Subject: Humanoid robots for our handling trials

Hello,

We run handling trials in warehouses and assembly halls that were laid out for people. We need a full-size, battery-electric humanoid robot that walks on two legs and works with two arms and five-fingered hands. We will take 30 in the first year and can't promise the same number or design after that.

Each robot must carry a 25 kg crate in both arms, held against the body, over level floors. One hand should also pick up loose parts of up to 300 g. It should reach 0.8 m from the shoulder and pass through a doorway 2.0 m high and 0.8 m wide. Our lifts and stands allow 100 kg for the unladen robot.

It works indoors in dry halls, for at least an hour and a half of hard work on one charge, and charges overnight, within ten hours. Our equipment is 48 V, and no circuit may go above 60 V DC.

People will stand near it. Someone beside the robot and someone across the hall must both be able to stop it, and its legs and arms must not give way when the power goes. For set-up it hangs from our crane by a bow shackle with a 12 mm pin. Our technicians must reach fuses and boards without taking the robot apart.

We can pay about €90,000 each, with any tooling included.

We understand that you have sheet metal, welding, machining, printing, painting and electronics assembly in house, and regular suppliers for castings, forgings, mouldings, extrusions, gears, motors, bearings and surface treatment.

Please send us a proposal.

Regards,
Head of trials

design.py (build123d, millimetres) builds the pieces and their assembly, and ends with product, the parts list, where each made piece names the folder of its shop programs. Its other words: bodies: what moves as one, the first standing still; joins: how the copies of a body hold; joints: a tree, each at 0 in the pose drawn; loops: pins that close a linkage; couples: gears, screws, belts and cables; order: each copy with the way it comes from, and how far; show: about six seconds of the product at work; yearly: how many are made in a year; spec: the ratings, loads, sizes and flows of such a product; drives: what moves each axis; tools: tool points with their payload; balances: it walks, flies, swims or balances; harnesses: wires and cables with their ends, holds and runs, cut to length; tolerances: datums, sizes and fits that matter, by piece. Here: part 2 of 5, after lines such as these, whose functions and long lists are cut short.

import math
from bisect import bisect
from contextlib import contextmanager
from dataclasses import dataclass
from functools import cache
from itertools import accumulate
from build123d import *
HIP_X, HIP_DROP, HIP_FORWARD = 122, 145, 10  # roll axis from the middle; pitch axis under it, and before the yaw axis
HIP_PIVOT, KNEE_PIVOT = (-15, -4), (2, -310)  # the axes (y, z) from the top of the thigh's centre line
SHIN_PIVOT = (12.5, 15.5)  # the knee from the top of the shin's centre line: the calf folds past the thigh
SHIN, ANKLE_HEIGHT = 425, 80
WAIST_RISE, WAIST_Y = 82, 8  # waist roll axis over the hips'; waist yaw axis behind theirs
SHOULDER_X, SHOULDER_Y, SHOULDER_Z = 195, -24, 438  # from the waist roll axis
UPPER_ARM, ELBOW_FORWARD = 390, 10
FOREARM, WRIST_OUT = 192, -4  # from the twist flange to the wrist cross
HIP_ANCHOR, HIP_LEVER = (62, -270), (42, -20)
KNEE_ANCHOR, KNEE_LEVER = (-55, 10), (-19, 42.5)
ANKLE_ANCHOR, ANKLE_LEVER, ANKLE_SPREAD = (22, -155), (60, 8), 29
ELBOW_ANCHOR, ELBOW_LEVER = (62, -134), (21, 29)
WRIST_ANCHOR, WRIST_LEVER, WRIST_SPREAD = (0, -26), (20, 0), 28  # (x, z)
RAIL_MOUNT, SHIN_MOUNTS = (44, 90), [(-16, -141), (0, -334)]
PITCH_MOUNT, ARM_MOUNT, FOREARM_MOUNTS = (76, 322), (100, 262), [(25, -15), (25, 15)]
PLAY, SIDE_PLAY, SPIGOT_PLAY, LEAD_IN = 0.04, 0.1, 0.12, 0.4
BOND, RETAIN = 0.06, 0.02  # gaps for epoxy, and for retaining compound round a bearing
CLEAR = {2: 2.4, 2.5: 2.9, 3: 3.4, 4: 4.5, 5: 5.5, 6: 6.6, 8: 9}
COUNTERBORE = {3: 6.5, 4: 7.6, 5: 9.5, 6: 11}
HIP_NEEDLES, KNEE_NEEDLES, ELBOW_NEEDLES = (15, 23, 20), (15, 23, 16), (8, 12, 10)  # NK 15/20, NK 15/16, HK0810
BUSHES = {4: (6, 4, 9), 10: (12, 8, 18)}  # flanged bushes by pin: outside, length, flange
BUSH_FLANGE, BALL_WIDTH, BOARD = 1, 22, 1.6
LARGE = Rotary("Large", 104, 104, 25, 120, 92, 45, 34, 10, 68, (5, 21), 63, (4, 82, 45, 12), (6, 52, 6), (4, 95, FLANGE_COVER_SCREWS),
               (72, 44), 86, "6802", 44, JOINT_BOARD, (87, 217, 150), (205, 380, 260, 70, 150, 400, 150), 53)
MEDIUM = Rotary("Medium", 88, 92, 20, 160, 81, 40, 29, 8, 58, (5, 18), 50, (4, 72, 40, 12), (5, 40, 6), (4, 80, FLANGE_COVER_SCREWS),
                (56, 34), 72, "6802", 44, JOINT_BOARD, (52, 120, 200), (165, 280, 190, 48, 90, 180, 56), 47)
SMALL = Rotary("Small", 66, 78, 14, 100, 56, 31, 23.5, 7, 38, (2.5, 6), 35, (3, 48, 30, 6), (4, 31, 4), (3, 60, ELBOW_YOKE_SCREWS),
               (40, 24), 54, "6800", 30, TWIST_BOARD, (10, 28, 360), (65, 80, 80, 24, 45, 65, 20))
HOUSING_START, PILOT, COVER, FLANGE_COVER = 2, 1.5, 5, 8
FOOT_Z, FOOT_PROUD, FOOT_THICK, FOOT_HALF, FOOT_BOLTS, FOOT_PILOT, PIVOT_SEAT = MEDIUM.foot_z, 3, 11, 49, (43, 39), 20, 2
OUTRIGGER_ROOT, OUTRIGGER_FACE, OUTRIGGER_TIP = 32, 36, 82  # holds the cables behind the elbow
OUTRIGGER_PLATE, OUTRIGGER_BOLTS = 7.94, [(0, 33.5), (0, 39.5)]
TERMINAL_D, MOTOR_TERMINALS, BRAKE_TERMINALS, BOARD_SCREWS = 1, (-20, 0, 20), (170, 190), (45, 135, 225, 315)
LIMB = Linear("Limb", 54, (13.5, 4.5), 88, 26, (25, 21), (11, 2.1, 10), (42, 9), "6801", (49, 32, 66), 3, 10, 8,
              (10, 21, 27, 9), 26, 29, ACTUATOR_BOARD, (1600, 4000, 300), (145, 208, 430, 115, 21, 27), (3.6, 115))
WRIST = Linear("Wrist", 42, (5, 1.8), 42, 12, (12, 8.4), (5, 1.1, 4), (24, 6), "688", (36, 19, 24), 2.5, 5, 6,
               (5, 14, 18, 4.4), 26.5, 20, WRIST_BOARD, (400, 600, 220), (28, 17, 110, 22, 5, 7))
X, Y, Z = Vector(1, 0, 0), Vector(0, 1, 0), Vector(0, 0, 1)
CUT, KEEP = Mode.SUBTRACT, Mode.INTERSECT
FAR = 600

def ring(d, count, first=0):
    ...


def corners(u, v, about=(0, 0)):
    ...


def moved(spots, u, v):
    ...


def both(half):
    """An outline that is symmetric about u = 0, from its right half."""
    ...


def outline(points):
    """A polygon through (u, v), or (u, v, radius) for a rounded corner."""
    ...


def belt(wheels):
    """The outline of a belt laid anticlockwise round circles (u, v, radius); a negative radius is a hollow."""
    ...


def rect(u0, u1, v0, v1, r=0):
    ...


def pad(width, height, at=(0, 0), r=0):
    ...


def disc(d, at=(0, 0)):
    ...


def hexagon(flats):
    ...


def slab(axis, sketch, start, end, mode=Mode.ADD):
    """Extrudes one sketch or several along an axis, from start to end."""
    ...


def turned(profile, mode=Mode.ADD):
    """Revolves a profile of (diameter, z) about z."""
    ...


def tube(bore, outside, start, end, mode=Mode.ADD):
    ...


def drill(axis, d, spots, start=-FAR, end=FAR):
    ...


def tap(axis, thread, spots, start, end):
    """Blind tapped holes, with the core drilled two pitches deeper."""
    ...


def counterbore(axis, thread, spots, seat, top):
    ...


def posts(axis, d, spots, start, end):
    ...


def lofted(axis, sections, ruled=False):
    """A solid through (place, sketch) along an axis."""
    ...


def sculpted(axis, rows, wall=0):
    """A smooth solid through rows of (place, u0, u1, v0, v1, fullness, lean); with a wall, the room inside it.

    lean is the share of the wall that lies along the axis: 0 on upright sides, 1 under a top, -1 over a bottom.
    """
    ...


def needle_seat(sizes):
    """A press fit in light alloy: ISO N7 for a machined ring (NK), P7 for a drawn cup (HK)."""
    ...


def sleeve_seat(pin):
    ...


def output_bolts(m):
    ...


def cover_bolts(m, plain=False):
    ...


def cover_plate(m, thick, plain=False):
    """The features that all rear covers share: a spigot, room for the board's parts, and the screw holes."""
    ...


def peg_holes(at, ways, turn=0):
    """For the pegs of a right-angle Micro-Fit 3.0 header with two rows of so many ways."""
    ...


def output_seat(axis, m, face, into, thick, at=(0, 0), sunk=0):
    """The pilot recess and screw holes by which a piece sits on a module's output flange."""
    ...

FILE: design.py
def make_ball(a, pin=None):
    """The ball of a rod end, supplied with spacers that fill the fork."""
    pin, ball = pin or a.eye[0], a.eye[1]
    with BuildPart() as part:
        Sphere(ball / 2)
        tube(0, min(1.3 * pin, pin + 3), SIDE_PLAY - BALL_WIDTH / 2, BALL_WIDTH / 2 - SIDE_PLAY)
        drill(Z, pin, [(0, 0)])
    return part.part


# ================================================================ pelvis, about the middle of the hip roll axes
HIP_FOOT = MEDIUM.outside / 2 + FOOT_PROUD
HIP_ROLL_Y = HIP_FOOT + FLANGE_COVER + LARGE.end
WAIST_ROLL_Y = WAIST_Y + LARGE.outside / 2 + FOOT_PROUD + FLANGE_COVER + LARGE.end
PIVOT_FLOAT, POTTING = 0.5, 0.6  # end play of the front pivots; room for epoxy round their bushes
PELVIS_INSIDE, PELVIS_PLATE, PELVIS_CROWN, REAR_PLATE = -HIP_FOOT - BUSH_FLANGE - PIVOT_FLOAT, 12, 6, 12
PIVOTS = [(-HIP_X, 0), (HIP_X, 0), (0, WAIST_RISE)]
CROWN_HALF, CROWN_SLOPE = ((-40, 24), (130, 58)), 22  # (z, half width) of the raised shield; width of its facets
REAR_RIB, REAR_RIB_AT = (6, 120, 6), (41, 42)  # width, length and height of the two upright ribs on the rear plate
BRIDGE_HALF, BRIDGE_Z, BRIDGE_END = 40, (-16, 0), 10
BRIDGE_BOLTS = [(x, sum(BRIDGE_Z) / 2) for x in (-18, 0, 18)]
BRIDGE_DOWELS, BRIDGE_DOWEL = both([(33, sum(BRIDGE_Z) / 2)]), (5, 16)


def crown_section(half):
    face = PELVIS_INSIDE - PELVIS_PLATE
    return both([(half, face - PELVIS_CROWN), (half + CROWN_SLOPE, face), (200, face), (200, 0)])


def make_pelvis_front():
    with BuildPart() as plate:
        half = [(0, -317, -300), (HIP_X, 0, 27), (86, 58, -10), (76, 91, 4), (0, -69, 180)]
        slab(Y, belt(both(half)), PELVIS_INSIDE, PELVIS_INSIDE - PELVIS_PLATE - PELVIS_CROWN)
        add(lofted(Z, [(z, outline(crown_section(half))) for z, half in CROWN_HALF], True), mode=KEEP)
        drill(Y, BUSHES[10][0] + POTTING, PIVOTS)
        drill(Y, BRIDGE_DOWEL[0] + SIDE_PLAY, BRIDGE_DOWELS, PELVIS_INSIDE, PELVIS_INSIDE - 8)
        drill(Y, 22, PIVOTS[2:], -FAR, PELVIS_INSIDE - PELVIS_PLATE)
        tap(Y, 6, BRIDGE_BOLTS, PELVIS_INSIDE, PELVIS_INSIDE - 12)
        drill(Y, 3, BRIDGE_BOLTS)
    return plate.part


def make_pelvis_rear():
    back, (width, length, height) = WAIST_ROLL_Y + REAR_PLATE, REAR_RIB
    with BuildPart() as plate:
        slab(Y, belt([(HIP_X, 0, 46), (66, 60, -14), (26, 104, 20), (-26, 104, 20), (-66, 60, -14), (-HIP_X, 0, 46),
                      (-56, -52, -30), (56, -52, -30)]), HIP_ROLL_Y, back)
        slab(Y, pad(112, FAR), HIP_ROLL_Y, WAIST_ROLL_Y, CUT)
        slab(Y, [pad(120, FAR, (x, 0)) for x in (-130, 130)], HIP_ROLL_Y + REAR_PLATE, FAR, CUT)
        slab(Y, pad(64, 30, (0, 24), 8), 0, FAR, CUT)
        slab(Y, [pad(width, length, at, 2.5) for at in both([REAR_RIB_AT])], back, back + height)
        for at, face in zip(PIVOTS, (HIP_ROLL_Y, HIP_ROLL_Y, WAIST_ROLL_Y)):
            output_seat(Y, LARGE, face, 1, 7, at, sunk=REAR_PLATE - 7)
        drill(Y, CLEAR[8], BRIDGE_BOLTS)
        drill(Y, BRIDGE_DOWEL[0], BRIDGE_DOWELS)
    return plate.part


def make_pelvis_bridge():
    """A straight key reaches the front screws through the threads of the rear ones."""
    with BuildPart() as bridge:
        slab(Z, rect(-BRIDGE_HALF, BRIDGE_HALF, PELVIS_INSIDE, WAIST_ROLL_Y, 3), *BRIDGE_Z)
        slab(Z, rect(9 - BRIDGE_HALF, BRIDGE_HALF - 9, PELVIS_INSIDE + BRIDGE_END, WAIST_ROLL_Y - 18, 7), *BRIDGE_Z, CUT)
        drill(Y, CLEAR[6], BRIDGE_BOLTS, PELVIS_INSIDE, 0)
        drill(Y, 8, BRIDGE_BOLTS, WAIST_ROLL_Y, 0)
        drill(Y, BRIDGE_DOWEL[0], BRIDGE_DOWELS, PELVIS_INSIDE, PELVIS_INSIDE + 9)
        drill(Y, BRIDGE_DOWEL[0] - 0.2, BRIDGE_DOWELS, PELVIS_INSIDE, PELVIS_INSIDE + 10.2)
        drill(Y, BRIDGE_DOWEL[0] + SIDE_PLAY, BRIDGE_DOWELS, WAIST_ROLL_Y, WAIST_ROLL_Y - 8)
    return bridge.part


def make_pivot_screw():
    shoulder = PIVOT_SEAT + BUSH_FLANGE + PELVIS_PLATE + 2 * PIVOT_FLOAT
    with BuildPart() as screw:
        turned([(0, -10), (8, -10, 0.8), (8, 0), (10, 0), (10, shoulder), (20, shoulder), (20, shoulder + 3, 1),
                (0, shoulder + 3)])
        slab(Z, hexagon(5), shoulder - 1, shoulder + 3, CUT)
    return screw.part


# ================================================================ legs
FORK, THIGH_INSIDE, THIGH_PLATE, LEG_PIN = 30, 38, 8, 12  # half width of hip yoke and knee; half gap of the plates
THIGH_OUTSIDE, THIGH_PIN = THIGH_INSIDE + THIGH_PLATE, 15  # the pins of hip, knee and anchors: 8 kN bend one to 440 MPa at most
THIGH_STAY, THIGH_SHELL_SCREWS = (-5, -72), [(-10, -36), (4, -140), (20, -286)]
BLOCK_DOWELS, BLOCK_SCREWS, BLOCK_DOWEL = [(6, -247), (36, -280)], [(12, -272), (35, -258)], (8, 20)
YOKE_TOP, YOKE_FLANGE, YOKE_BOSS, KEY_HOLE = HIP_DROP - FOOT_Z, 12, 35, 6


def needle_seats(sizes, at, half):
    pin, _, width = sizes
    drill(X, pin + 2, [at])
    for side in (-1, 1):
        drill(X, needle_seat(sizes), [at], side * half, side * (half - width))


def make_hip_yoke():
    """Hooks round from behind, so that the thigh's top passes under the yaw flange; one arch blends the hook into the flange."""
    under, middle = YOKE_TOP - YOKE_FLANGE, (0, HIP_FORWARD)
    bolts, r = moved(output_bolts(MEDIUM), *middle), MEDIUM.outside / 2 + 1
    blend = HIP_FORWARD + math.sqrt((r + 10) ** 2 - (FORK + 10) ** 2)
    with BuildPart() as yoke:
        slab(X, belt([(0, 0, 17), (*HIP_LEVER, 12), (52, 30, 26), (60, under - 12, 16), (-12, under + 4, 0), (-12, under, 0),
                      (-2, under - 48, -48), (28, 32, -21)]), -FORK, FORK)
        posts(X, 32, [(0, 0)], -YOKE_BOSS, YOKE_BOSS)
        posts(Z, 2 * r, [middle], under, YOKE_TOP)
        slab(Z, belt(both([(*middle, r), (FORK + 10, blend, -10), (FORK, blend + 2, 0)])), under, under + 4)
        slab(X, outline([(-18, under), (-40, under + 7), (-40, under)]), -FAR, FAR, CUT)
        slab(Z, pad(BALL_WIDTH, FAR), -FAR, 8, CUT)
        for side in (-1, 1):
            slab(X, rect(-20, 28.5, under - 26, under, 3.5), side * 12.5, side * FAR, CUT)  # seats for the screws' heads
        output_seat(Z, MEDIUM, YOKE_TOP, -1, YOKE_FLANGE, middle)
        drill(Z, KEY_HOLE, bolts, -FAR, 30)  # a straight key reaches each screw from below
        drill(Z, COUNTERBORE[5], [max(bolts, key=lambda at: at[1])], -FAR, under)
        needle_seats(HIP_NEEDLES, (0, 0), YOKE_BOSS)
        drill(X, LEG_PIN, [HIP_LEVER])
    return yoke.part


def make_thigh_plate():
    with BuildPart() as plate:
        slab(X, belt([(-10, 4, 22), (*KNEE_ANCHOR, 14), (-42, -140, 20), (*KNEE_PIVOT, 19), (*HIP_ANCHOR, 15),
                      (54, -234, -18), (15, -48, 16), (30, -12, -14)]), 0, THIGH_PLATE)
        windows = [[(-53, -22, 8), (-52, -128, 8), (-18, -128, 8), (-22, -22, 8)],
                   [(-6, -86, 8), (-6, -128, 8), (21, -128, 8), (20, -86, 8)],
                   [(-47, -152, 10), (-25, -232, 10), (23, -232, 10), (22, -152, 10)]]
        slab(X, [outline(w) for w in windows], 0, THIGH_PLATE, CUT)
        drill(X, sleeve_seat(THIGH_PIN), [HIP_PIVOT, KNEE_PIVOT, HIP_ANCHOR, KNEE_ANCHOR])
        drill(X, CLEAR[5], [THIGH_STAY, *BLOCK_SCREWS])
        drill(X, BLOCK_DOWEL[0], BLOCK_DOWELS)
        drill(X, 3, THIGH_SHELL_SCREWS)
    return plate.part


STAY_BAR, STAY_LENGTH, STAY_THREAD = 14.287, 2 * THIGH_INSIDE, (5, 10)  # 9/16 inch bar
STAY_PROFILE = [(0, 0), (STAY_BAR, 0, LEAD_IN), (STAY_BAR, STAY_LENGTH, LEAD_IN), (0, STAY_LENGTH)]


def make_thigh_stay():
    d, depth = STAY_THREAD
    with BuildPart() as stay:
        turned(STAY_PROFILE)
        tap(Z, d, [(0, 0)], 0, depth)
        tap(Z, d, [(0, 0)], STAY_LENGTH, STAY_LENGTH - depth)
    return stay.part


def dowel_holes(axis, d, spots, start, end):
    """Blind reamed holes, drilled a little deeper."""
    drill(axis, d, spots, start, end)
    drill(axis, d - 0.2, spots, start, end + math.copysign(1.2, end - start))


def make_thigh_block():
    """A closed section, dowelled between the plates, so that the yaw torque can't shear them past each other."""
    (d, length), (thread, depth) = BLOCK_DOWEL, STAY_THREAD
    with BuildPart() as block:
        slab(X, belt([(*at, d) for pair in zip(BLOCK_DOWELS, BLOCK_SCREWS) for at in pair]), -THIGH_INSIDE, THIGH_INSIDE)
        drill(X, 13, [(22, -264)])
        for side in (-1, 1):
            dowel_holes(X, d, BLOCK_DOWELS, side * THIGH_INSIDE, side * (THIGH_OUTSIDE - length))
            tap(X, thread, BLOCK_SCREWS, side * THIGH_INSIDE, side * (THIGH_INSIDE - depth))
    return block.part


ANKLE_CROSS, ANKLE_PIN, ANKLE_CHEEK = (15, 20, 11), 10, 9  # half sizes of the cross
POST = ANKLE_SPREAD - BALL_WIDTH / 2  # half width of the lugs between two rod ends
SHIN_SHELL_SCREWS, SHIN_WAIST, KNEE_STAY = [(-38, -132), (-9, -300)], (-105, -372), (-24, 12)


def make_shin():
    """A beam that bows forward, forked at the knee and at the ankle."""
    inside = ANKLE_CROSS[0] + BUSH_FLANGE
    top, bottom = SHIN_WAIST
    lever, = moved([KNEE_LEVER], *SHIN_PIVOT)
    with BuildPart() as shin:
        slab(X, belt([(*SHIN_PIVOT, 17), (*lever, 12), (-20, -24, 30), (66, -90, 120), (-217, -340, -200),
                      (0, -SHIN, 13), (7.5, -186, -12.5), (*ANKLE_ANCHOR, 10), (4, -110, -30), (-8, -52, -23)]), -FORK, FORK)
        for side in (-1, 1):
            slab(X, rect(-99, 99, bottom, top), side * POST, side * FORK, CUT)
            slab(X, rect(-99, 99, -FAR, bottom), side * (inside + ANKLE_CHEEK), side * FORK, CUT)
            slab(X, belt([(-26, -168, 12), (-11, -270, 7)]), side * POST, side * 5, CUT)
            slab(X, belt([(-28, -16, 9), (-36, -36, 6.5)]), side * FORK, side * (FORK - 10), CUT)
            tap(X, 3, SHIN_SHELL_SCREWS + SHIN_MOUNTS, side * POST, side * (POST - 8))
        forks = [rect(-BALL_WIDTH / 2, BALL_WIDTH / 2, -12, FAR, 10), rect(-inside, inside, -FAR, 38 - SHIN, 10)]
        slab(Y, forks, -FAR, FAR, CUT)
        needle_seats(KNEE_NEEDLES, SHIN_PIVOT, FORK)
        drill(X, LEG_PIN, [lever, KNEE_STAY])
        drill(X, ANKLE_PIN, [ANKLE_ANCHOR])
        drill(X, BUSHES[ANKLE_PIN][0], [(0, -SHIN)])
    return shin.part


CROSS_BORE = {10: 9.97, 4: 3.99}  # reamed undersize: only the fit holds the dowels


def make_cross(half, pin):
    """The block of a universal joint: one pin runs through along y, two stubs stand out along x."""
    x, y, z = half
    with BuildPart() as cross:
        slab(Y, pad(2 * x, 2 * z, r=z / 4), -y, y)
        drill(Y, CROSS_BORE[pin], [(0, 0)])
        drill(X, CROSS_BORE[pin], [(0, 0)])
    return cross.part


SOLE, FOOT_PLATE, FOOT_SENSOR = 8, 10, (64, 22)
FOOT_TOP = SOLE + FOOT_PLATE - ANKLE_HEIGHT
SENSOR_TOP, SENSOR_FACE, HEEL_FLOOR, HEEL_SEAT = FOOT_TOP + FOOT_SENSOR[1], 44, 18, 11
HEEL_BOLTS, SENSOR_BOLTS, SHOE_SCREWS = corners(11, 12), ring(48, 4), [(-36, -104), (36, -104), (0, 106)]


def make_heel_block():
    inside, floor = ANKLE_CROSS[1] + BUSH_FLANGE, SENSOR_TOP + HEEL_FLOOR
    with BuildPart() as block:
        slab(X, belt([(-30, SENSOR_TOP, 0), (48, SENSOR_TOP + 14, 14), (*ANKLE_LEVER, 10), (38, floor + 8, -8),
                      (30, floor + 9, 0), (25, floor, 0), (-30, floor, 0)]), -POST, POST)
        slab(Z, pad(SENSOR_FACE, 2 * (inside + ANKLE_CHEEK)), SENSOR_TOP, floor)
        cheek = belt(both([(POST, floor, 0), (POST, floor + 9, 0), (0, 0, 12)]))
        for side in (-1, 1):
            slab(Y, cheek, side * inside, side * (inside + ANKLE_CHEEK))
        drill(Y, BUSHES[ANKLE_PIN][0], [(0, 0)], -inside - ANKLE_CHEEK, inside + ANKLE_CHEEK)
        counterbore(Z, 6, HEEL_BOLTS, SENSOR_TOP + HEEL_SEAT, floor)
        drill(X, ANKLE_PIN, [ANKLE_LEVER])
    return block.part


def make_foot_sensor():
    d, high = FOOT_SENSOR
    with BuildPart() as sensor:
        turned([(8, 0), (d, 0), (d, high - 3, 1), (SENSOR_FACE, high - 3), (SENSOR_FACE, high), (8, high)])
        drill(Z, 6, HEEL_BOLTS, high - 11, high)
        drill(Z, 5, SENSOR_BOLTS, 0, 10)
    return sensor.part


def footprint(inset=0, toe=0):
    """The shoe's plan; toe draws its front back."""
    half = [(62 - toe / 7, -158 + toe, 52 - toe / 3.6), (60 - toe / 7, -64 + toe / 3, 150 - toe),
            (49, -8, 120), (55, 116, 49)]
    return outline(both([(x - inset, y + inset * (k == 0) - inset * (k == 3), r - inset) for k, (x, y, r) in enumerate(half)]))


def make_foot_plate():
    with BuildPart() as plate:
        slab(Z, footprint(), FOOT_TOP - FOOT_PLATE, FOOT_TOP)
        slab(Z, [rect(-26, -4, -138, -52, 8), rect(4, 26, -138, -52, 8), rect(-34, 34, 40, 84, 8)], FOOT_TOP - 6, FOOT_TOP, CUT)
        counterbore(Z, 5, SENSOR_BOLTS, FOOT_TOP - 4.5, FOOT_TOP - FOOT_PLATE)
        counterbore(Z, 3, SHOE_SCREWS, FOOT_TOP - 4.5, FOOT_TOP - FOOT_PLATE)
    return plate.part


def make_sole():
    with BuildPart() as sole:
        slab(Z, footprint(), 0, SOLE)
        drill(Z, 10, SENSOR_BOLTS + SHOE_SCREWS)  # for the key
    return sole.part


# ================================================================ torso frame, about the waist roll axis
BASE_Z, SHELF_TOP, FRAME_PLATE, FRAME_HALF, FRAME_Y = 62, SHOULDER_Z - HIP_FOOT, 10, 88, (-58, 55)
SHELF_Z, BASE_TOP, BASE_SEAT, SHELF_HALF = SHELF_TOP - FRAME_PLATE, BASE_Z + FRAME_PLATE, 8, 126
YOKE_INSIDE, YOKE_PLATE = 57, 10
PITCH_X = SHOULDER_X - YOKE_INSIDE - YOKE_PLATE
RAIL_Y, BACK_PLATE, BACK_ROWS = (-16, 32), 3.04, (100, 226, 352)
RAIL_X = FRAME_HALF - FRAME_PLATE / 2
RAIL_BOLTS = [(x, y) for x in (-RAIL_X, RAIL_X) for y in RAIL_Y]
BACK_BOLTS = [(x, z) for x in (-RAIL_X, RAIL_X) for z in BACK_ROWS]
PITCH_BOLTS = [p for s in (-1, 1) for p in corners(*FOOT_BOLTS[::-1], (s * (PITCH_X - FOOT_Z), SHOULDER_Y))]
HEM_SCREWS = {"front": [(-70, -36), (70, -36)], "back": [(-70, 46), (70, 46)]}
LINER_SCREWS = [(SHOULDER_Y + y, SHELF_Z + FRAME_PLATE / 2) for y in (0, 32)]
NECK_Y, NECK_HALF, NECK_TOP, NECK_BOLTS, EYE_Z = (0, 30), 10, 618, [(0, 7), (0, 23)], 538
NECK_FOOT_BOLTS, HELMET_SCREWS, COLLAR_SCREW = [(0, y) for y in (9, 28, 47)], [(0, 585), (0, 596)], (0, 568)
EYE_Y, EYE_R, EYE_HALF, EYE_HOLE = 78, 15, 7, 13  # the lifting lug, for the 12 mm pin of a bow shackle
BACK_FACE, LID_STANDOFF = FRAME_Y[1] + BACK_PLATE, 60
BATTERY, BATTERY_BOLTS, BATTERY_BOSS = (152, 116, 292), both([(22, 81), (62, 344)]), 2
BATTERY_FUSES, FUSE_CAP = both([(25, 228)]), 16  # caps of the pack's fuse holders, between power board and computer
COMPUTER, COMPUTER_Z, COMPUTER_BOLTS = (110, 42, 100), 300, corners(62, 30)
POWER_BOARD, POWER_Z, POWER_BOLTS, STANDOFF = (140, 90), 148, corners(64, 39), 8
POWER_SOCKETS = {  # reference, place on the board, turn, ways in a row
    "battery": ("J1", (-60.6, -18), 90, 2), "resistor": ("J9", (5, 38), 0, 2),
    "stop button": ("J2", (26, 38.4), 0, 2), "computer": ("J3", (-20, 38.4), 0, 6),
    "left leg": ("J4", (-63.4, 9), 90, 9), "right leg": ("J5", (63.4, 9), 270, 9), "waist": ("J6", (63.4, -17), 270, 4),
    "left arm": ("J7", (-47, 38.4), 0, 4), "right arm": ("J8", (47, 38.4), 0, 4),
}
STOP_D, STOP_HEAD, STOP_Z, STOP_BOLTS, POST_BOLTS = 29, 40, 503, [(-20, 0), (20, 0)], [(0, 456), (0, 474)]
RADIO, RADIO_Z, RADIO_BOLTS = (32, 24, 44), 420, [(-21, 0), (21, 0)]
PANEL_D, PANEL_X, PANEL_Z, PANEL_BOLTS = 22, 54, 89, [(-16, 0), (16, 0)]  # on/off button and charging socket
STANDOFFS = {3: (5.5, 3), 4: (7, 8)}  # by thread: across flats, length of the stud
HEAD_PLATE = 4.76
FACE_X, FACE_LEDGE, BRACKET_HOLE = 54, (-59, 2), 7.5  # the face's ledges lie on the head plate and butt against two brackets
HEAD_SCREWS = both([(FACE_X, FACE_LEDGE[1] + BRACKET_HOLE)])
FACE_SCREWS = both([(FACE_X, NECK_TOP + HEAD_PLATE + BRACKET_HOLE)])
CAMERA_Y, CAMERA_BOLTS, MIC_Y, MIC_BOLTS = -82, [(-22.5, 0), (22.5, 0)], -66, [(-36, 0), (36, 0)]
SPEAKER_AT, SPEAKER_BOLTS = (46, -20), [(0, -18), (0, 18)]


def make_torso_base():
    with BuildPart() as base:
        slab(Z, rect(-FRAME_HALF - 2, FRAME_HALF + 2, *FRAME_Y, 6), BASE_Z, BASE_TOP)
        posts(Z, 80, [(0, WAIST_Y)], LARGE.foot_z, BASE_Z)
        output_seat(Z, LARGE, LARGE.foot_z, 1, BASE_SEAT, (0, WAIST_Y), sunk=BASE_TOP - BASE_SEAT - LARGE.foot_z)
        counterbore(Z, 5, RAIL_BOLTS, BASE_Z + 5, BASE_Z)
        drill(Z, 4, HEM_SCREWS["front"] + HEM_SCREWS["back"])
    return base.part


def make_torso_rail():
    front, back = FRAME_Y
    with BuildPart() as rail:
        slab(X, rect(front + 6, back, BASE_TOP, SHELF_Z), -FRAME_PLATE / 2, FRAME_PLATE / 2)
        for z in (BASE_TOP + 22, BASE_TOP + 161):
            slab(X, [outline([(front + 18, z, 7), (back - 24, z, 7), (front + 18, z + 112, 7)]),
                     outline([(back - 16, z + 126, 7), (front + 26, z + 126, 7), (back - 16, z + 14, 7)])], -9, 9, CUT)
        tap(Z, 5, [(0, y) for y in RAIL_Y], BASE_TOP, BASE_TOP + 13)
        tap(Z, 5, [(0, y) for y in RAIL_Y], SHELF_Z, SHELF_Z - 13)
        drill(X, 3, [RAIL_MOUNT])
        tap(Y, 4, [(0, z) for z in BACK_ROWS], back, back - 10)
    return rail.part


def make_shoulder_shelf():
    with BuildPart() as shelf:
        slab(Z, rect(-SHELF_HALF, SHELF_HALF, SHOULDER_Y - 51, FRAME_Y[1], 6), SHELF_Z, SHELF_TOP)
        slab(Z, [rect(-66, 66, -56, -8, 10), rect(-62, -14, 34, 48, 6.5), rect(14, 62, 34, 48, 6.5),
                 pad(22, 60, (-103, SHOULDER_Y), 8), pad(22, 60, (103, SHOULDER_Y), 8)], SHELF_Z, SHELF_TOP, CUT)
        counterbore(Z, 5, RAIL_BOLTS, SHELF_TOP - 5.5, SHELF_TOP)
        drill(Z, CLEAR[6], PITCH_BOLTS + NECK_FOOT_BOLTS)
        for side in (-1, 1):
            tap(X, 3, LINER_SCREWS, side * SHELF_HALF, side * (SHELF_HALF - 8))
    return shelf.part


def make_back_plate():
    with BuildPart() as plate:
        x, z = ARM_MOUNT
        wing = [(FRAME_HALF, z - 12, 5), (x + 14, z - 8, 5), (x + 14, z + 8, 5), (FRAME_HALF, z + 12, 5)]
        slab(Y, outline(both([(FRAME_HALF, BASE_TOP + 1, 6), *wing, (FRAME_HALF, SHELF_Z - 10, 6), (28, SHELF_Z - 10, 10),
                              (28, STOP_Z + 7, 6)])), FRAME_Y[1], BACK_FACE)
        slab(Y, pad(22, 18, (0, PANEL_Z + 1), 3), 0, FAR, CUT)
        drill(Y, 3, both([PITCH_MOUNT, ARM_MOUNT, *moved(PANEL_BOLTS, PANEL_X, PANEL_Z)]))
        drill(Y, CLEAR[4], BACK_BOLTS + POST_BOLTS)
        drill(Y, CLEAR[5], BATTERY_BOLTS)
        drill(Y, FUSE_CAP + 2, BATTERY_FUSES)
        drill(Y, 3, moved(COMPUTER_BOLTS, 0, COMPUTER_Z) + moved(POWER_BOLTS, 0, POWER_Z))
        drill(Y, 3, moved(STOP_BOLTS, 0, STOP_Z) + moved(RADIO_BOLTS, 0, RADIO_Z))
    return plate.part


def make_neck_post():
    """Carries the head and, on a lug of its own, the hoist: three M6 and the back plate hold it at four times the weight."""
    (front, back), heel = NECK_Y, FRAME_Y[1]
    tip, low, high = EYE_Y + EYE_R, EYE_Z - EYE_R, EYE_Z + EYE_R
    with BuildPart() as post:
        slab(X, outline([(front, SHELF_TOP), (heel, SHELF_TOP), (heel, low, 7), (tip, low, EYE_R - 1), (tip, high, EYE_R - 1),
                         (back, high, 7), (back, NECK_TOP), (front, NECK_TOP)]), -NECK_HALF, NECK_HALF)
        slab(X, [rect(11, heel - 16, SHELF_TOP + 24, low - 30, 8), rect(6, 22, EYE_Z + 20, EYE_Z + 40, 7)], -FAR, FAR, CUT)
        for side in (-1, 1):
            slab(X, rect(heel + 8, FAR, 0, FAR), side * EYE_HALF, side * NECK_HALF, CUT)
        drill(X, EYE_HOLE, [(EYE_Y, EYE_Z)])
        tap(Z, 6, NECK_FOOT_BOLTS, SHELF_TOP, SHELF_TOP + 14)
        tap(Z, 5, NECK_BOLTS, NECK_TOP, NECK_TOP - 13)
        tap(Y, 4, HELMET_SCREWS, back, back - 10)
        drill(Y, 4, [COLLAR_SCREW], back, back - 12)
        tap(Y, 4, POST_BOLTS, heel, heel - 10.5)
    return post.part


def make_head_plate():
    x, y = SPEAKER_AT
    with BuildPart() as plate:
        slab(Z, outline(both([(40, -94, 8), (60, -62, 10), (60, 24, 10), (20, 34, 8)])), NECK_TOP, NECK_TOP + HEAD_PLATE)
        slab(Z, rect(-26, 26, -50, -6, 8), 0, FAR + 200, CUT)
        for d, spots in ((CLEAR[5], NECK_BOLTS), (3, HEAD_SCREWS),
                         (CLEAR[3], moved(CAMERA_BOLTS, 0, CAMERA_Y)), (3, moved(MIC_BOLTS, 0, MIC_Y)),
                         (3, moved(SPEAKER_BOLTS, x, y) + moved(SPEAKER_BOLTS, -x, y))):
            drill(Z, d, spots, NECK_TOP, NECK_TOP + HEAD_PLATE)
    return plate.part


def make_angle_bracket():
    with BuildPart() as angle:
        slab(X, outline([(0, 0, 2), (12, 0), (12, 1.5), (1.5, 1.5, 0.5), (1.5, 12), (0, 12)]), -4, 4)
        drill(Z, CLEAR[3], [(0, BRACKET_HOLE)])
        drill(Y, CLEAR[3], [(0, BRACKET_HOLE)])
    return angle.part


def make_battery():
    """Its bosses keep the case clear of the tips of the back plate's screws."""
    (width, depth, height), back = BATTERY, FRAME_Y[1] - BATTERY_BOSS
    with BuildPart() as pack:
        slab(Z, rect(-width / 2, width / 2, FRAME_Y[1] - depth, back, 8), BASE_TOP, BASE_TOP + height)
        posts(Y, 12, [*BATTERY_BOLTS, (0, PANEL_Z + 1)], back, FRAME_Y[1])
        posts(Y, FUSE_CAP, BATTERY_FUSES, back, BACK_FACE)
        slab(Y, [pad(10, 1.6, at) for at in BATTERY_FUSES], BACK_FACE - 1.5, BACK_FACE, CUT)  # for a screwdriver
        slab(Y, [pad(6, height - 40, (x, BASE_TOP + height / 2)) for x in range(-54, 55, 18)], -FAR, FRAME_Y[1] - depth + 2, CUT)
        drill(Y, 5, BATTERY_BOLTS, FRAME_Y[1], FRAME_Y[1] - 11)
    return pack.part


def make_computer():
    width, depth, height = COMPUTER
    with BuildPart() as box:
        slab(Y, pad(width, height, r=5), 0, depth)
        slab(Y, pad(width + 24, 72, r=3), 0, 2)
        slab(Y, [pad(4, height, (x, 0)) for x in range(-45, 46, 9)], depth - 12, depth, CUT)
        drill(Y, CLEAR[3], COMPUTER_BOLTS)
    return box.part


def make_power_board():
    with BuildPart() as board:
        slab(Z, pad(*POWER_BOARD, r=3), 0, BOARD)
        drill(Z, 3.2, POWER_BOLTS)
        for _, at, turn, ways in list(POWER_SOCKETS.values())[2:]:
            peg_holes(at, ways, turn)
    return board.part


def make_standoff(d, length):
    flats, stud = STANDOFFS[d]
    with BuildPart() as standoff:
        slab(Z, hexagon(flats), 0, length)
        tube(0, d, -stud, 0)
        drill(Z, d, [(0, 0)], length - 2 * d, length)
    return standoff.part


def make_stop_button():
    """Its mushroom stands clear of the back lid, where a palm hits it."""
    with BuildPart() as button:
        turned([(0, 0), (STOP_D, 0), (STOP_D, 62), (16, 62), (16, 67), (STOP_HEAD, 67), (STOP_HEAD, 76, 4), (0, 76)])
        slab(Z, pad(48, 10, r=4), 0, 2)
        drill(Z, CLEAR[3], STOP_BOLTS)
    return button.part


def make_stop_receiver():
    width, depth, height = RADIO
    with BuildPart() as box:
        slab(Y, pad(width, height, r=3), 0, depth)
        slab(Y, pad(50, 12, r=3), 0, 2)
        drill(Y, CLEAR[3], RADIO_BOLTS)
    return box.part


def make_panel_unit(hollow):
    """The on/off button or the charging socket, on a mounting foot; its face lies flush in the back lid."""
    top = LID_STANDOFF + WALL + LID
    with BuildPart() as unit:
        turned([(0, 0), (PANEL_D, 0), (PANEL_D, top, 1), (16, top), (16, top - hollow), (0, top - hollow)])
        slab(Z, pad(40, 12, r=3), 0, 2)
        drill(Z, CLEAR[3], PANEL_BOLTS)
    return unit.part


def make_camera():
    with BuildPart() as camera:
        slab(Y, pad(90, 25, (0, 12.5), 10), -12.5, 12.5)
        drill(Y, 9, [(x, 12.5) for x in (-32, -10, 18, 32)], -12.5, -11)
        drill(Z, 3, CAMERA_BOLTS, 0, 7)
    return camera.part


def make_microphones():
    with BuildPart() as array:
        slab(Z, pad(82, 12, r=2), -6, 0)
        drill(Y, 2, [(x, -3) for x in (-30, -10, 10, 30)], -6, -4)
        drill(Z, CLEAR[3], MIC_BOLTS)
    return array.part


def make_speaker():
    with BuildPart() as box:
        slab(Z, pad(16, 28, r=2), -26, 0)
        slab(Z, pad(10, 44, r=3), -2, 0)
        drill(X, 20, [(0, -14)], 6.5, 8)
        drill(Z, CLEAR[3], SPEAKER_BOLTS)
    return box.part


# ================================================================ arms
YAW_Z = -(HIP_FOOT + FLANGE_COVER + MEDIUM.end)
ARM_FLANGE, ARM_INSIDE, ARM_PLATE, ELBOW_FORK, ELBOW_PIN = 9, 30, 5, 21, 8
ARM_BOLTS, ARM_COVER_SCREWS = moved([(20, -18), (20, -31), (-8, -46)], 0, YAW_Z), [(8, YAW_Z - 21), (8, YAW_Z - 33), (-5, -366)]
ARM_DOWELS, ARM_DOWEL = moved([(-7, -18), (17, -44)], 0, YAW_Z), (8, 12)  # they carry the plates' moment
WEB_Y, WEB_THICK, WEB_Z, WEB_BORES = -18.5, 17, (-313, -201), (12.5, (-7.5, 7.5))  # between the plates
WEB_DOWELS, WEB_SCREWS = [(WEB_Y, z) for z in (-304, -210)], [(WEB_Y, z) for z in (-290, -257, -224)]
ELBOW_DROP = 30  # from the elbow to the twist module's rear face
TWIST_Z = -ELBOW_DROP - SMALL.end


def make_shoulder_yoke():
    """An angle from the pitch flange to the roll flange, about the shoulder's centre."""
    inner, front = -YOKE_INSIDE - YOKE_PLATE, -FOOT_Z - 12
    with BuildPart() as yoke:
        slab(X, belt([(front, -34, 0), (0, 0, 34), (front, 34, 0)]), inner, -YOKE_INSIDE)
        slab(Y, belt([(inner, -34, 0), (0, 0, 34), (inner, 34, 0)]), front, -FOOT_Z)
        output_seat(X, MEDIUM, inner, 1, 5, sunk=5)
        output_seat(Y, MEDIUM, -FOOT_Z, -1, 7, sunk=5)
        tap(Z, 3, CAP_SCREWS, -34, -26)
        tap(Z, 3, CAP_SCREWS, 34, 26)
    return yoke.part


CAP_SCREWS = [(-46, -FOOT_Z - 6), (-22, -FOOT_Z - 6)]


def make_arm_head():
    """Sits on the yaw flange; its two lugs carry the arm plates."""
    under = YAW_Z - ARM_FLANGE
    with BuildPart() as head:
        posts(Z, MEDIUM.outside + 2, [(0, 0)], under, YAW_Z)
        for side in (-1, 1):
            slab(Z, pad(7.5, 42, (side * (ARM_INSIDE - 3.75), 5)), under - 44, under)
        output_seat(Z, MEDIUM, YAW_Z, -1, ARM_FLANGE)
        drill(X, 5, ARM_BOLTS)
        drill(X, ARM_DOWEL[0], ARM_DOWELS)
    return head.part


def make_arm_plate():
    top = YAW_Z - ARM_FLANGE
    with BuildPart() as plate:
        slab(X, belt([(-16, top, 0), *((*at, WEB_THICK / 2) for at in WEB_DOWELS[::-1]), (-ELBOW_FORWARD, -UPPER_ARM, 10),
                      (130, -250, -100), (*ELBOW_ANCHOR, 11), (36, top + 7, -7)]), 0, ARM_PLATE)
        slab(X, belt([(8, -236, 11), (4, -284, 8)]), 0, ARM_PLATE, CUT)
        drill(X, CLEAR[5], ARM_BOLTS + WEB_SCREWS)
        drill(X, 3, ARM_COVER_SCREWS)
        drill(X, ARM_DOWEL[0], ARM_DOWELS + WEB_DOWELS)
        drill(X, sleeve_seat(LIMB.eye[0]), [ELBOW_ANCHOR])
        drill(X, sleeve_seat(ELBOW_PIN), [(-ELBOW_FORWARD, -UPPER_ARM)])
    return plate.part


def make_arm_web():
    """A hollow bar, dowelled and screwed between the plates: the closed section that carries the yaw torque."""
    (d, length), (bore, places) = ARM_DOWEL, WEB_BORES
    with BuildPart() as web:
        slab(Z, pad(2 * ARM_INSIDE, WEB_THICK, (0, WEB_Y)), *WEB_Z)
        drill(Z, bore, [(x, WEB_Y) for x in places])
        for side in (-1, 1):
            dowel_holes(X, d, WEB_DOWELS, side * ARM_INSIDE, side * (ARM_INSIDE + ARM_PLATE - length))
            tap(X, 5, WEB_SCREWS, side * ARM_INSIDE, side * (ARM_INSIDE - 12.5))
    return web.part


def make_elbow_yoke():
    """The twist module's rear cover, with the elbow's fork and lever; about that module's rear face."""
    y, z = -ELBOW_FORWARD, ELBOW_DROP
    lever = (y + ELBOW_LEVER[0], z + ELBOW_LEVER[1])
    with BuildPart() as yoke:
        slab(Z, disc(SMALL.outside + 2), 0, FLANGE_COVER)
        for side in (-1, 1):
            slab(X, belt([(y - 11, FLANGE_COVER, 0), (lever[0] + 9, FLANGE_COVER, 0), (*lever, 9), (y, z, 11)]),
                 side * BALL_WIDTH / 2, side * ELBOW_FORK)
        cover_plate(SMALL, FLANGE_COVER)
        slab(Z, rect(-12, 12, 0, FAR), -PILOT, 0, CUT)
        drill(Z, COUNTERBORE[3], cover_bolts(SMALL), FLANGE_COVER - 3.5, FLANGE_COVER)
        drill(X, needle_seat(ELBOW_NEEDLES), [(y, z)])
        drill(X, LIMB.eye[0], [lever])
    return yoke.part


def make_outrigger():
    root, face, tip, half = OUTRIGGER_ROOT, OUTRIGGER_FACE, OUTRIGGER_TIP, OUTRIGGER_PLATE / 2
    with BuildPart() as bar:
        slab(X, outline([(root, 6), (tip, 6, 3), (tip, 22, 3), (face, 22, 3.5), (face, 43), (root, 43)]), -half, half)
        slab(X, rect(tip - 14, tip - 4, 10, 18, 3.5), -half, half, CUT)
        drill(Y, CLEAR[3], OUTRIGGER_BOLTS)
    return bar.part


WRIST_CROSS, WRIST_PIN, WRIST_CHEEK, SPINE_FLANGE = (7, 7, 6), 4, 5, 7
SPINE_HALF, SPINE_RIB, SPINE_WEB = 5.5, 4, 1.5  # half thickness of the inner edge, the outer edge and the web
SPINE_POCKET = (-9.5, -151, -40)  # its inner edge, its lower and its upper end
WRIST_INSIDE, WRIST_POST = WRIST_CROSS[0] + BUSH_FLANGE, WRIST_SPREAD - BALL_WIDTH / 2
PALM_TOP, PALM_BOLTS, PALM_PILOT = -22, corners(5, 13.5, (-3.5, 0)), 10
FORK_FLAT = -9  # lets a straight key past the wrist's fork to the flange's screws

def make_forearm_spine():
    """An I-beam between the two wrist actuators, which swing into its pockets."""
    outside, (edge, low, high) = WRIST_INSIDE + WRIST_CHEEK, SPINE_POCKET
    with BuildPart() as spine:
        posts(Z, SMALL.outside, [(0, 0)], -SPINE_FLANGE, 0)
        slab(Y, belt([(32, -SPINE_FLANGE, 0), (0, -3, 0), (-32, -SPINE_FLANGE, 0), (-31, -SPINE_FLANGE - 4.5, -4.5),
                      (0, -138, 24), (WRIST_OUT, 22 - FOREARM, 6.5), (9, -164, -6), (17, -144, 13),
                      (31, -SPINE_FLANGE - 4.5, -4.5)]), -SPINE_HALF, SPINE_HALF)
        for side in (-1, 1):
            slab(Y, rect(edge, 60, low, high, 8), side * SPINE_RIB, side * SPINE_HALF, CUT)
            slab(Y, outline([(edge, low, 8), (26, low, 8), (22, high, 8), (edge, high, 8)]),
                 side * SPINE_WEB, side * SPINE_HALF, CUT)
        posts(Y, 11, [WRIST_ANCHOR], -WRIST_POST, WRIST_POST)
        slab(Y, belt([(WRIST_OUT, -FOREARM, 6.5), (WRIST_OUT, 22 - FOREARM, 6.5)]), -outside, outside)
        slab(Z, pad(FAR, 2 * WRIST_INSIDE), -FAR, 19 - FOREARM, CUT)
        for side in (-1, 1):
            slab(Y, rect(-FAR, FORK_FLAT, -FAR, low), side * SPINE_HALF, side * outside, CUT)
        output_seat(Z, SMALL, 0, -1, SPINE_FLANGE)
        drill(Y, WRIST.eye[0], [WRIST_ANCHOR])
        drill(Z, 3, FOREARM_MOUNTS, -SPINE_FLANGE, 0)
        drill(Y, BUSHES[WRIST_PIN][0], [(WRIST_OUT, -FOREARM)])
    return spine.part


def make_wrist_yoke():
    outside = WRIST_INSIDE + WRIST_CHEEK
    with BuildPart() as yoke:
        slab(Z, pad(2 * outside, 44, r=5), PALM_TOP, PALM_TOP + 5)
        slab(Y, rect(-outside, -WRIST_INSIDE, PALM_TOP, 5.5), -5.5, 5.5)
        slab(Y, belt([(WRIST_INSIDE, PALM_TOP, 0), (outside, PALM_TOP, 0), (*WRIST_LEVER, 5.5), (WRIST_INSIDE, 5.5, 0)]),
             -5.5, 5.5)
        posts(Y, 11, [WRIST_LEVER], -WRIST_POST, WRIST_POST)
        drill(X, BUSHES[WRIST_PIN][0], [(0, 0)])
        drill(Y, WRIST.eye[0], [WRIST_LEVER])
        drill(Z, CLEAR[4], PALM_BOLTS)
        drill(Z, PALM_PILOT, [(0, 0)])
    return yoke.part


# ================================================================ hands, about the wrist: palm toward -x, thumb toward -y
KNUCKLE_Z, FINGER_Y, PROXIMAL, DISTAL, FINGER_HALF, FINGER_SLOT = -122, (-30, -10, 10, 30), 42, 42, 9, 6.4
MOTOR_HALF, MOTOR_R, MOTOR_LENGTH, MOTOR_SCREW, MOTOR_TAGS = 4.5, 6.5, 52, 26, [(u, 48) for u in (-2.8, 0, 2.8)]
LINK_ANCHOR, LINK_LEVER, LINK_Y, LINK_THICK, FINGER_PIN = (3.7, -3.7), (-3.7, -3.7), 4.75, 1.21, 3
FINGER_KEY, FINGER_CHEEK, THUMB_HALF = 4, MOTOR_HALF + 0.3, 10  # the square shaft through each worm wheel
THUMB_ROOT, THUMB_DROOP, THUMB_NECK, THUMB_LENGTH, THUMB_TIP, THUMB_LEAD = (-38, -46), 35, 12, 64, 38, 49
HAND_BOARD_X, HAND_SCREWS = 7, [(-20, -100), (20, -100), (0, -30)]
PALM = [(-113, -11, 14, -43, 43, 5, 0), (-100, -14, 17, -44, 44, 4.5, 0), (-72, -18, 19, -43, 43, 4, 0),
        (-42, -19, 19, -36, 36, 3.4, 0), (PALM_TOP, -16, 16, -25, 25, 3, 0)]
HAND_LINE = (-28, -85)
FINGERTIP = [(-DISTAL, -3, 1, -3, 3, 2, 0), (2 - DISTAL, -5, 3, -5.5, 5.5, 2.3, 0), (9 - DISTAL, -6.5, 5, -7.5, 7.5, 2.6, 0),
             (-22, -7, 7, -8.5, 8.5, 3, 0), (-8.6, -7.5, 7.5, -9, 9, 3.4, 0)]


def make_finger_motor(tags=True):
    """A bus servo: coreless motor, driver and worm gear. The output, with its angle sensor, is a hollow wheel across the head."""
    with BuildPart() as case:
        slab(Y, belt([(0, 0, MOTOR_R), (MOTOR_R, MOTOR_LENGTH, 0), (-MOTOR_R, MOTOR_LENGTH, 0)]), -MOTOR_HALF, MOTOR_HALF)
        drill(Y, 7, [(0, 0)])
        drill(Y, 11, [(0, 0)], -2, 2)
        drill(X, 2, [(0, MOTOR_SCREW)], -MOTOR_R, -2)
        if tags:
            posts(Y, 2, [LINK_ANCHOR], MOTOR_HALF, FINGER_SLOT - 0.25)
            posts(X, TERMINAL_D, MOTOR_TAGS, MOTOR_R, HAND_BOARD_X + 2.5)
    return case.part


def make_finger_wheel():
    with BuildPart() as wheel:
        posts(Y, 7 - PLAY, [(0, 0)], -MOTOR_HALF, MOTOR_HALF)
        posts(Y, 10.8, [(0, 0)], -1.95, 1.95)
        keyway(RETAIN)
    return wheel.part


def keyway(play=SIDE_PLAY):
    slab(Y, pad(FINGER_KEY + play, FINGER_KEY + play), -FAR, FAR, CUT)


def make_square_key(length):
    with BuildPart() as key:
        slab(Z, pad(FINGER_KEY, FINGER_KEY), -length / 2, length / 2)
        chamfer(key.edges().filter_by(Axis.Z), 0.25)
    return key.part


def make_proximal():
    with BuildPart() as bone:
        slab(Y, belt([(0, 0, 8), (0, -PROXIMAL, 7.5)]), -FINGER_HALF, FINGER_HALF)
        fillet(bone.edges().filter_by(Axis.Y, reverse=True), 2)
        slab(Y, rect(-9, 9, -8, 9), -FINGER_CHEEK, FINGER_SLOT, CUT)
        slab(Y, rect(-9, 9, -FAR, 8 - PROXIMAL), -FINGER_SLOT, FINGER_SLOT, CUT)
        slab(Y, rect(-9, 6, -PROXIMAL, 0), LINK_Y - 0.5, FINGER_SLOT, CUT)
        drill(Y, FINGER_PIN, [(0, -PROXIMAL)])
        keyway()
    return bone.part


def make_distal():
    with BuildPart() as bone:
        add(sculpted(Z, FINGERTIP))
        slab(Y, belt([(0, 0, 7.2), (-5, -12, 0), (5, -12, 0)]), 0.25 - FINGER_SLOT, MOTOR_HALF)
        drill(Y, FINGER_PIN + 0.2, [(0, 0)])
        drill(Y, 2, [LINK_LEVER])
    return bone.part


def link_ends(curl):
    """The coupling link's pins in the motor's frame, and the angle of the fingertip, at a curl of the finger."""
    anchor = Vector(LINK_ANCHOR[0], 0, LINK_ANCHOR[1])
    lever = lambda a, b: (Rot(0, a, 0) * Pos(0, 0, -PROXIMAL) * Rot(0, b, 0) * Pos(LINK_LEVER[0], 0, LINK_LEVER[1])).position
    low, high = -5, 110
    for _ in range(30):
        middle = (low + high) / 2
        low, high = (middle, high) if (lever(curl, middle) - anchor).length > LINK_LENGTH else (low, middle)
    return anchor, lever(curl, low), low


LINK_LENGTH = math.dist(LINK_ANCHOR, (LINK_LEVER[0], LINK_LEVER[1] - PROXIMAL))


def make_finger_link():
    with BuildPart() as link:
        slab(Z, belt([(0, 0, 2.3), (LINK_LENGTH - 4.6, -3.4, -3), (LINK_LENGTH, 0, 2.3), (4.6, 3.4, -3)]), 0, LINK_THICK)
        drill(Z, 2.2, [(0, 0), (LINK_LENGTH, 0)])
    return link.part


THUMB_BAR = Pos(0, 0, -THUMB_NECK) * Rot(THUMB_DROOP, 0, 0)
THUMB_MOTOR = THUMB_BAR * Pos(0, 0, -THUMB_LENGTH) * Rot(0, 0, -90)


def make_thumb_base():
    """Forks over the swing drive and sheathes the curl drive."""
    with BuildPart() as sheath:
        add(sculpted(Z, [(8.6, -9.5, 9.5, -9, 9, 3.4, 0), (34, -11, 11, -10, 10, 3, 0), (THUMB_LENGTH + 2, -9, 9, -8, 8, 3.4, 0)]))
        slab(Z, pad(2 * MOTOR_R + 0.2, 2 * MOTOR_HALF + 0.4, (0.1, 0)), 0, MOTOR_LENGTH + 5, CUT)
        drill(X, CLEAR[2], [(0, MOTOR_SCREW)], -20, 0)
        drill(X, 5, [(0, THUMB_LEAD)], 0, 20)
        drill(X, 4.6, [(0, MOTOR_SCREW)], -20, -MOTOR_R - 2.5)
    with BuildPart() as base:
        slab(Y, belt([(0, 0, 7.5), (-7.5, -THUMB_NECK - 4, 0), (7.5, -THUMB_NECK - 4, 0)]), -THUMB_HALF, THUMB_HALF)
        add(THUMB_MOTOR * sheath.part)
        slab(Y, rect(-12, 12, -7.2, 12), -FINGER_SLOT, FINGER_SLOT, CUT)
        keyway()
    return base.part


def make_thumb_tip():
    rows = [(-THUMB_TIP, -3, 2, -3, 3, 2, 0), (2 - THUMB_TIP, -5.5, 4.5, -6, 6, 2.3, 0), (10 - THUMB_TIP, -7.5, 7.5, -9, 9, 2.6, 0),
            (-7.5, -8, 9, -9.6, 9.6, 3.4, 0)]
    with BuildPart() as tip:
        add(sculpted(Z, rows))
        for side in (-1, 1):
            slab(Y, belt([(0, 0, 8), (-4.5, -11, 0), (4.5, -11, 0)]), side * FINGER_CHEEK, side * FINGER_HALF)
        keyway()
    return tip.part


def thumb_gap():
    y, z = THUMB_ROOT
    slab(X, rect(-FAR, y + 11, z - 19, z + 11), -FAR, 8.5, CUT)


PALM_MOTOR_SCREWS = [(y, KNUCKLE_Z + MOTOR_SCREW) for y in FINGER_Y] + [(THUMB_ROOT[0] + MOTOR_SCREW, THUMB_ROOT[1])]


@cache
@cache
def hand_line():
    """The groove that crosses the hand's edge under the thumb."""
    return styling_line(sculpted(Z, PALM, LINE_DEPTH), X, rect(-FAR, HAND_LINE[0], HAND_LINE[1], HAND_LINE[1] + LINE))


def make_palm():
    y, z = THUMB_ROOT
    room = MOTOR_HALF + 0.2
    beds = [rect(v - room, v + room, -FAR, KNUCKLE_Z + MOTOR_LENGTH + 0.3) for v in FINGER_Y]
    with BuildPart() as palm:
        add(sculpted(Z, PALM))
        add(hand_line(), mode=CUT)
        slab(X, pad(FAR, FAR), HAND_BOARD_X, FAR, CUT)
        level = HAND_SOCKET[1]
        slab(X, [rect(30, PALM_TONGUE, level - 3, level + 3), pad(2, 9, (PALM_TONGUE - 1, level), 0.9)], HAND_BOARD_X - 4, HAND_BOARD_X)
        slab(X, [*beds, rect(-FAR, y + MOTOR_LENGTH + 0.3, z - room, z + room)], -MOTOR_R, FAR, CUT)
        thumb_gap()
        drill(X, CLEAR[2], PALM_MOTOR_SCREWS)
        drill(X, 4.6, PALM_MOTOR_SCREWS, -FAR, -MOTOR_R - 2.5)
        drill(X, 2.3, HAND_SCREWS, -2, HAND_BOARD_X)
        drill(Z, 5, PALM_BOLTS, PALM_TOP - INSERT - 1, PALM_TOP)
        turned([(0, PALM_TOP - 1), (PALM_PILOT - 0.2, PALM_TOP - 1), (PALM_PILOT - 0.2, PALM_TOP + 4, 0.8), (0, PALM_TOP + 4)])
    return palm.part


@cache
def make_hand_back():
    skin = sculpted(Z, PALM)
    with BuildPart() as room:
        add(sculpted(Z, PALM, 2))
        slab(Z, pad(FAR, FAR), PALM[0][0] + 2, PALM_TOP - 2, KEEP)
        drill(X, 9.5, HAND_SCREWS)
    with BuildPart() as back:
        add(skin)
        add([room.part, hand_line()], mode=CUT)
        slab(X, pad(FAR, FAR), -FAR, HAND_BOARD_X, CUT)
        thumb_gap()
        slab(X, pad(FAR, 17.5, (0, HAND_SOCKET[1])), 0, HAND_BOARD_X + 8.2, CUT)
        counterbore(X, 3, HAND_SCREWS, HAND_BOARD_X + 3, FAR)
    return back.part


HAND_BOARD = [(36, -80, 2), (36, -66, 2), (25, -60, 2), (25, -37, 2)]
HAND_SOCKET, PALM_TONGUE = (19.5, -48), 46  # the arm's cable is tied to a tongue behind its plug
# The thumb's swing servo lies the other way up in the left hand, so its two rows of pads run opposite ways
HAND_TERMINALS = ([(y + u, KNUCKLE_Z + v) for y in FINGER_Y for u, v in MOTOR_TAGS]
                  + [(s * (THUMB_ROOT[0] + v), THUMB_ROOT[1] - s * u) for s in (-1, 1) for u, v in MOTOR_TAGS])


def make_hand_board():
    with BuildPart() as board:
        slab(Z, outline(both(HAND_BOARD)), 0, BOARD)
        drill(Z, TERMINAL_D + 0.2, HAND_TERMINALS)
    return board.part


# ================================================================ hinge pins (diameter, grip) and their spacers
PINS = {
    "Thigh pin": (THIGH_PIN, 2 * THIGH_OUTSIDE), "Leg lever pin": (LEG_PIN, 2 * FORK),
    "Calf pin": (ANKLE_PIN, 2 * ANKLE_SPREAD + BALL_WIDTH), "Elbow pin": (ELBOW_PIN, 2 * (ARM_INSIDE + ARM_PLATE)),
    "Arm anchor pin": (LIMB.eye[0], 2 * (ARM_INSIDE + ARM_PLATE)), "Elbow lever pin": (LIMB.eye[0], 2 * ELBOW_FORK),
    "Wrist pin": (WRIST.eye[0], 2 * WRIST_SPREAD + BALL_WIDTH),
}
RACE_PINS = "Thigh pin", "Elbow pin"  # needles run on them, so they are case-hardened to 60 HRC
SLEEVES = {  # pin, outside, length, the plate that it is pressed into
    "Hip spacer": (THIGH_PIN, 28, THIGH_INSIDE - YOKE_BOSS, THIGH_PLATE),
    "Thrust spacer": (THIGH_PIN, 28, THIGH_INSIDE - FORK, THIGH_PLATE),
    "Anchor sleeve": (THIGH_PIN, 21.5, THIGH_INSIDE - BALL_WIDTH / 2, THIGH_PLATE),
    "Elbow spacer": (ELBOW_PIN, 15, ARM_INSIDE - ELBOW_FORK, ARM_PLATE),
    "Arm sleeve": (LIMB.eye[0], 16, ARM_INSIDE - BALL_WIDTH / 2, ARM_PLATE),
    "Knee stay": (LEG_PIN, 19, BALL_WIDTH),
}


# ================================================================ covers
WALL, SEAM, LEDGE = 2.5, 0.5, 4
LINE, LINE_DEPTH = 1.5, 0.8  # styling grooves


def styling_line(floor, axis, band):
    """What a groove takes from a cover: all of a band that lies outside the groove's floor."""
    with BuildPart() as groove:
        slab(axis, band, -FAR, FAR)
        add(floor, mode=CUT)
    return groove.part


def upright(rows):
    """Rows of (z, half width, front, back, fullness, lean) of a body that is the same left and right."""
    return [(z, -half, half, *rest) for z, half, *rest in rows]


TORSO = upright([(44, 116, -112, 112, 3.2, 0), (150, 118, -114, 116, 3.2, 0), (250, 128, -120, 120, 3.2, 0),
                 (330, 143, -125, 122, 3.2, 0), (400, 160, -127, 122, 3.4, 0), (440, 166, -118, 118, 3.6, 0.25),
                 (470, 165, -101, 106, 3.9, 0.55), (495, 161, -76, 86, 4.2, 0.8), (512, 154, -44, 54, 4.4, 0.93),
                 (519, 146, -14, 22, 4.5, 1)])
TORSO_HALF, TORSO_SEAM, ARM_HOLE, NECKLINE = 137, 4, 156, (454, 478)
ARM_HOLE_AT, ARM_HOLE_FRONT = (SHOULDER_Y + 4, SHOULDER_Z - 7), SHOULDER_Y - 70
# The chest's facets: at each x, the front from the hem over the belly and the pectoral crease to the collar
CHEST_FACETS = {
    0: [(-92, 30), (-105, 190, 900), (-109, 300, 300), (-116, 332), (-120, 392, 200), (-113, 460)],
    55: [(-88, 30), (-100, 190, 900), (-104, 308, 300), (-111, 340), (-116, 396, 200), (-110, 460)],
    150: [(-60, 30), (-72, 190, 900), (-88, 386, 300), (-93, 418), (-96, 440, 100), (-96, 460)],
}
CHEST_GROOVE = [(0, 408), (54, 408), (60, 414), (108, 422), (58, 417), (52, 411), (0, 411)]
NECK = upright([(488, 112, -70, 78, 2.2, 0.8), (512, 76, -54, 62, 2.2, 0.75), (528, 50, -44, 52, 2.2, 0.5),
                (550, 42, -42, 48, 2.2, 0), (580, 42, -42, 48, 2.2, 0)])
# The flat-backed pack over the electrics, with a facet at each side and a lid
PACK_BACK, PACK_TOP, PACK_HALF, PACK_FACET = BACK_FACE + LID_STANDOFF + WALL, 481, 102, 62
LID, LID_Z, LID_RIM = 1.9, (62, PACK_TOP - 3), 9
SEAM_SCREWS, INSERT = [(-126, 335), (126, 335)], 8  # join the chest to the back
# The back slides on over each arm's harness by a slot, which a tongue of the chest closes
CABLE_EXIT, CABLE_SLOT = (FRAME_Y[1] + 12, ARM_MOUNT[1]), 16
HEAD = upright([(528, 46, -112, 34, 2.4, 0), (560, 60, -113, 58, 2.4, 0), (590, 72, -118, 73, 2.4, 0),
                (640, 82, -126, 86, 2.45, 0), (680, 80, -117, 84, 2.5, 0.3), (710, 68, -96, 70, 2.5, 0.65),
                (730, 48, -68, 46, 2.4, 0.85), (741, 16, -32, 6, 2.2, 1)])
CREST = upright([(-99, 30, 690, 712, 3, 0), (-84, 42, 690, 732, 4, 0), (-45, 45, 696, 750, 4, 0), (10, 36, 700, 746, 3.5, 0),
                 (52, 22, 696, 724, 3, 0)])
CHIN = upright([(530, 36, -124, -40, 3, 0), (543, 44, -128, -34, 3, 0), (562, 50, -122, -26, 2.8, 0),
                (579, 55, -120, -20, 2.7, 0)])
JAW, HEAD_SEAM = [(-160, 533), (-60, 541), (30, 562), (120, 566)], 3
VISOR = [(-160, 580), (-88, 580, 14), (-60, 640, 60), (-50, 700, 16), (-88, 708), (-160, 708)]
BROW, BROW_PROUD = [(-160, 704), (-66, 696), (-40, 690, 3), (-36, 702, 3), (-84, 716, 30), (-160, 716)], 2.5
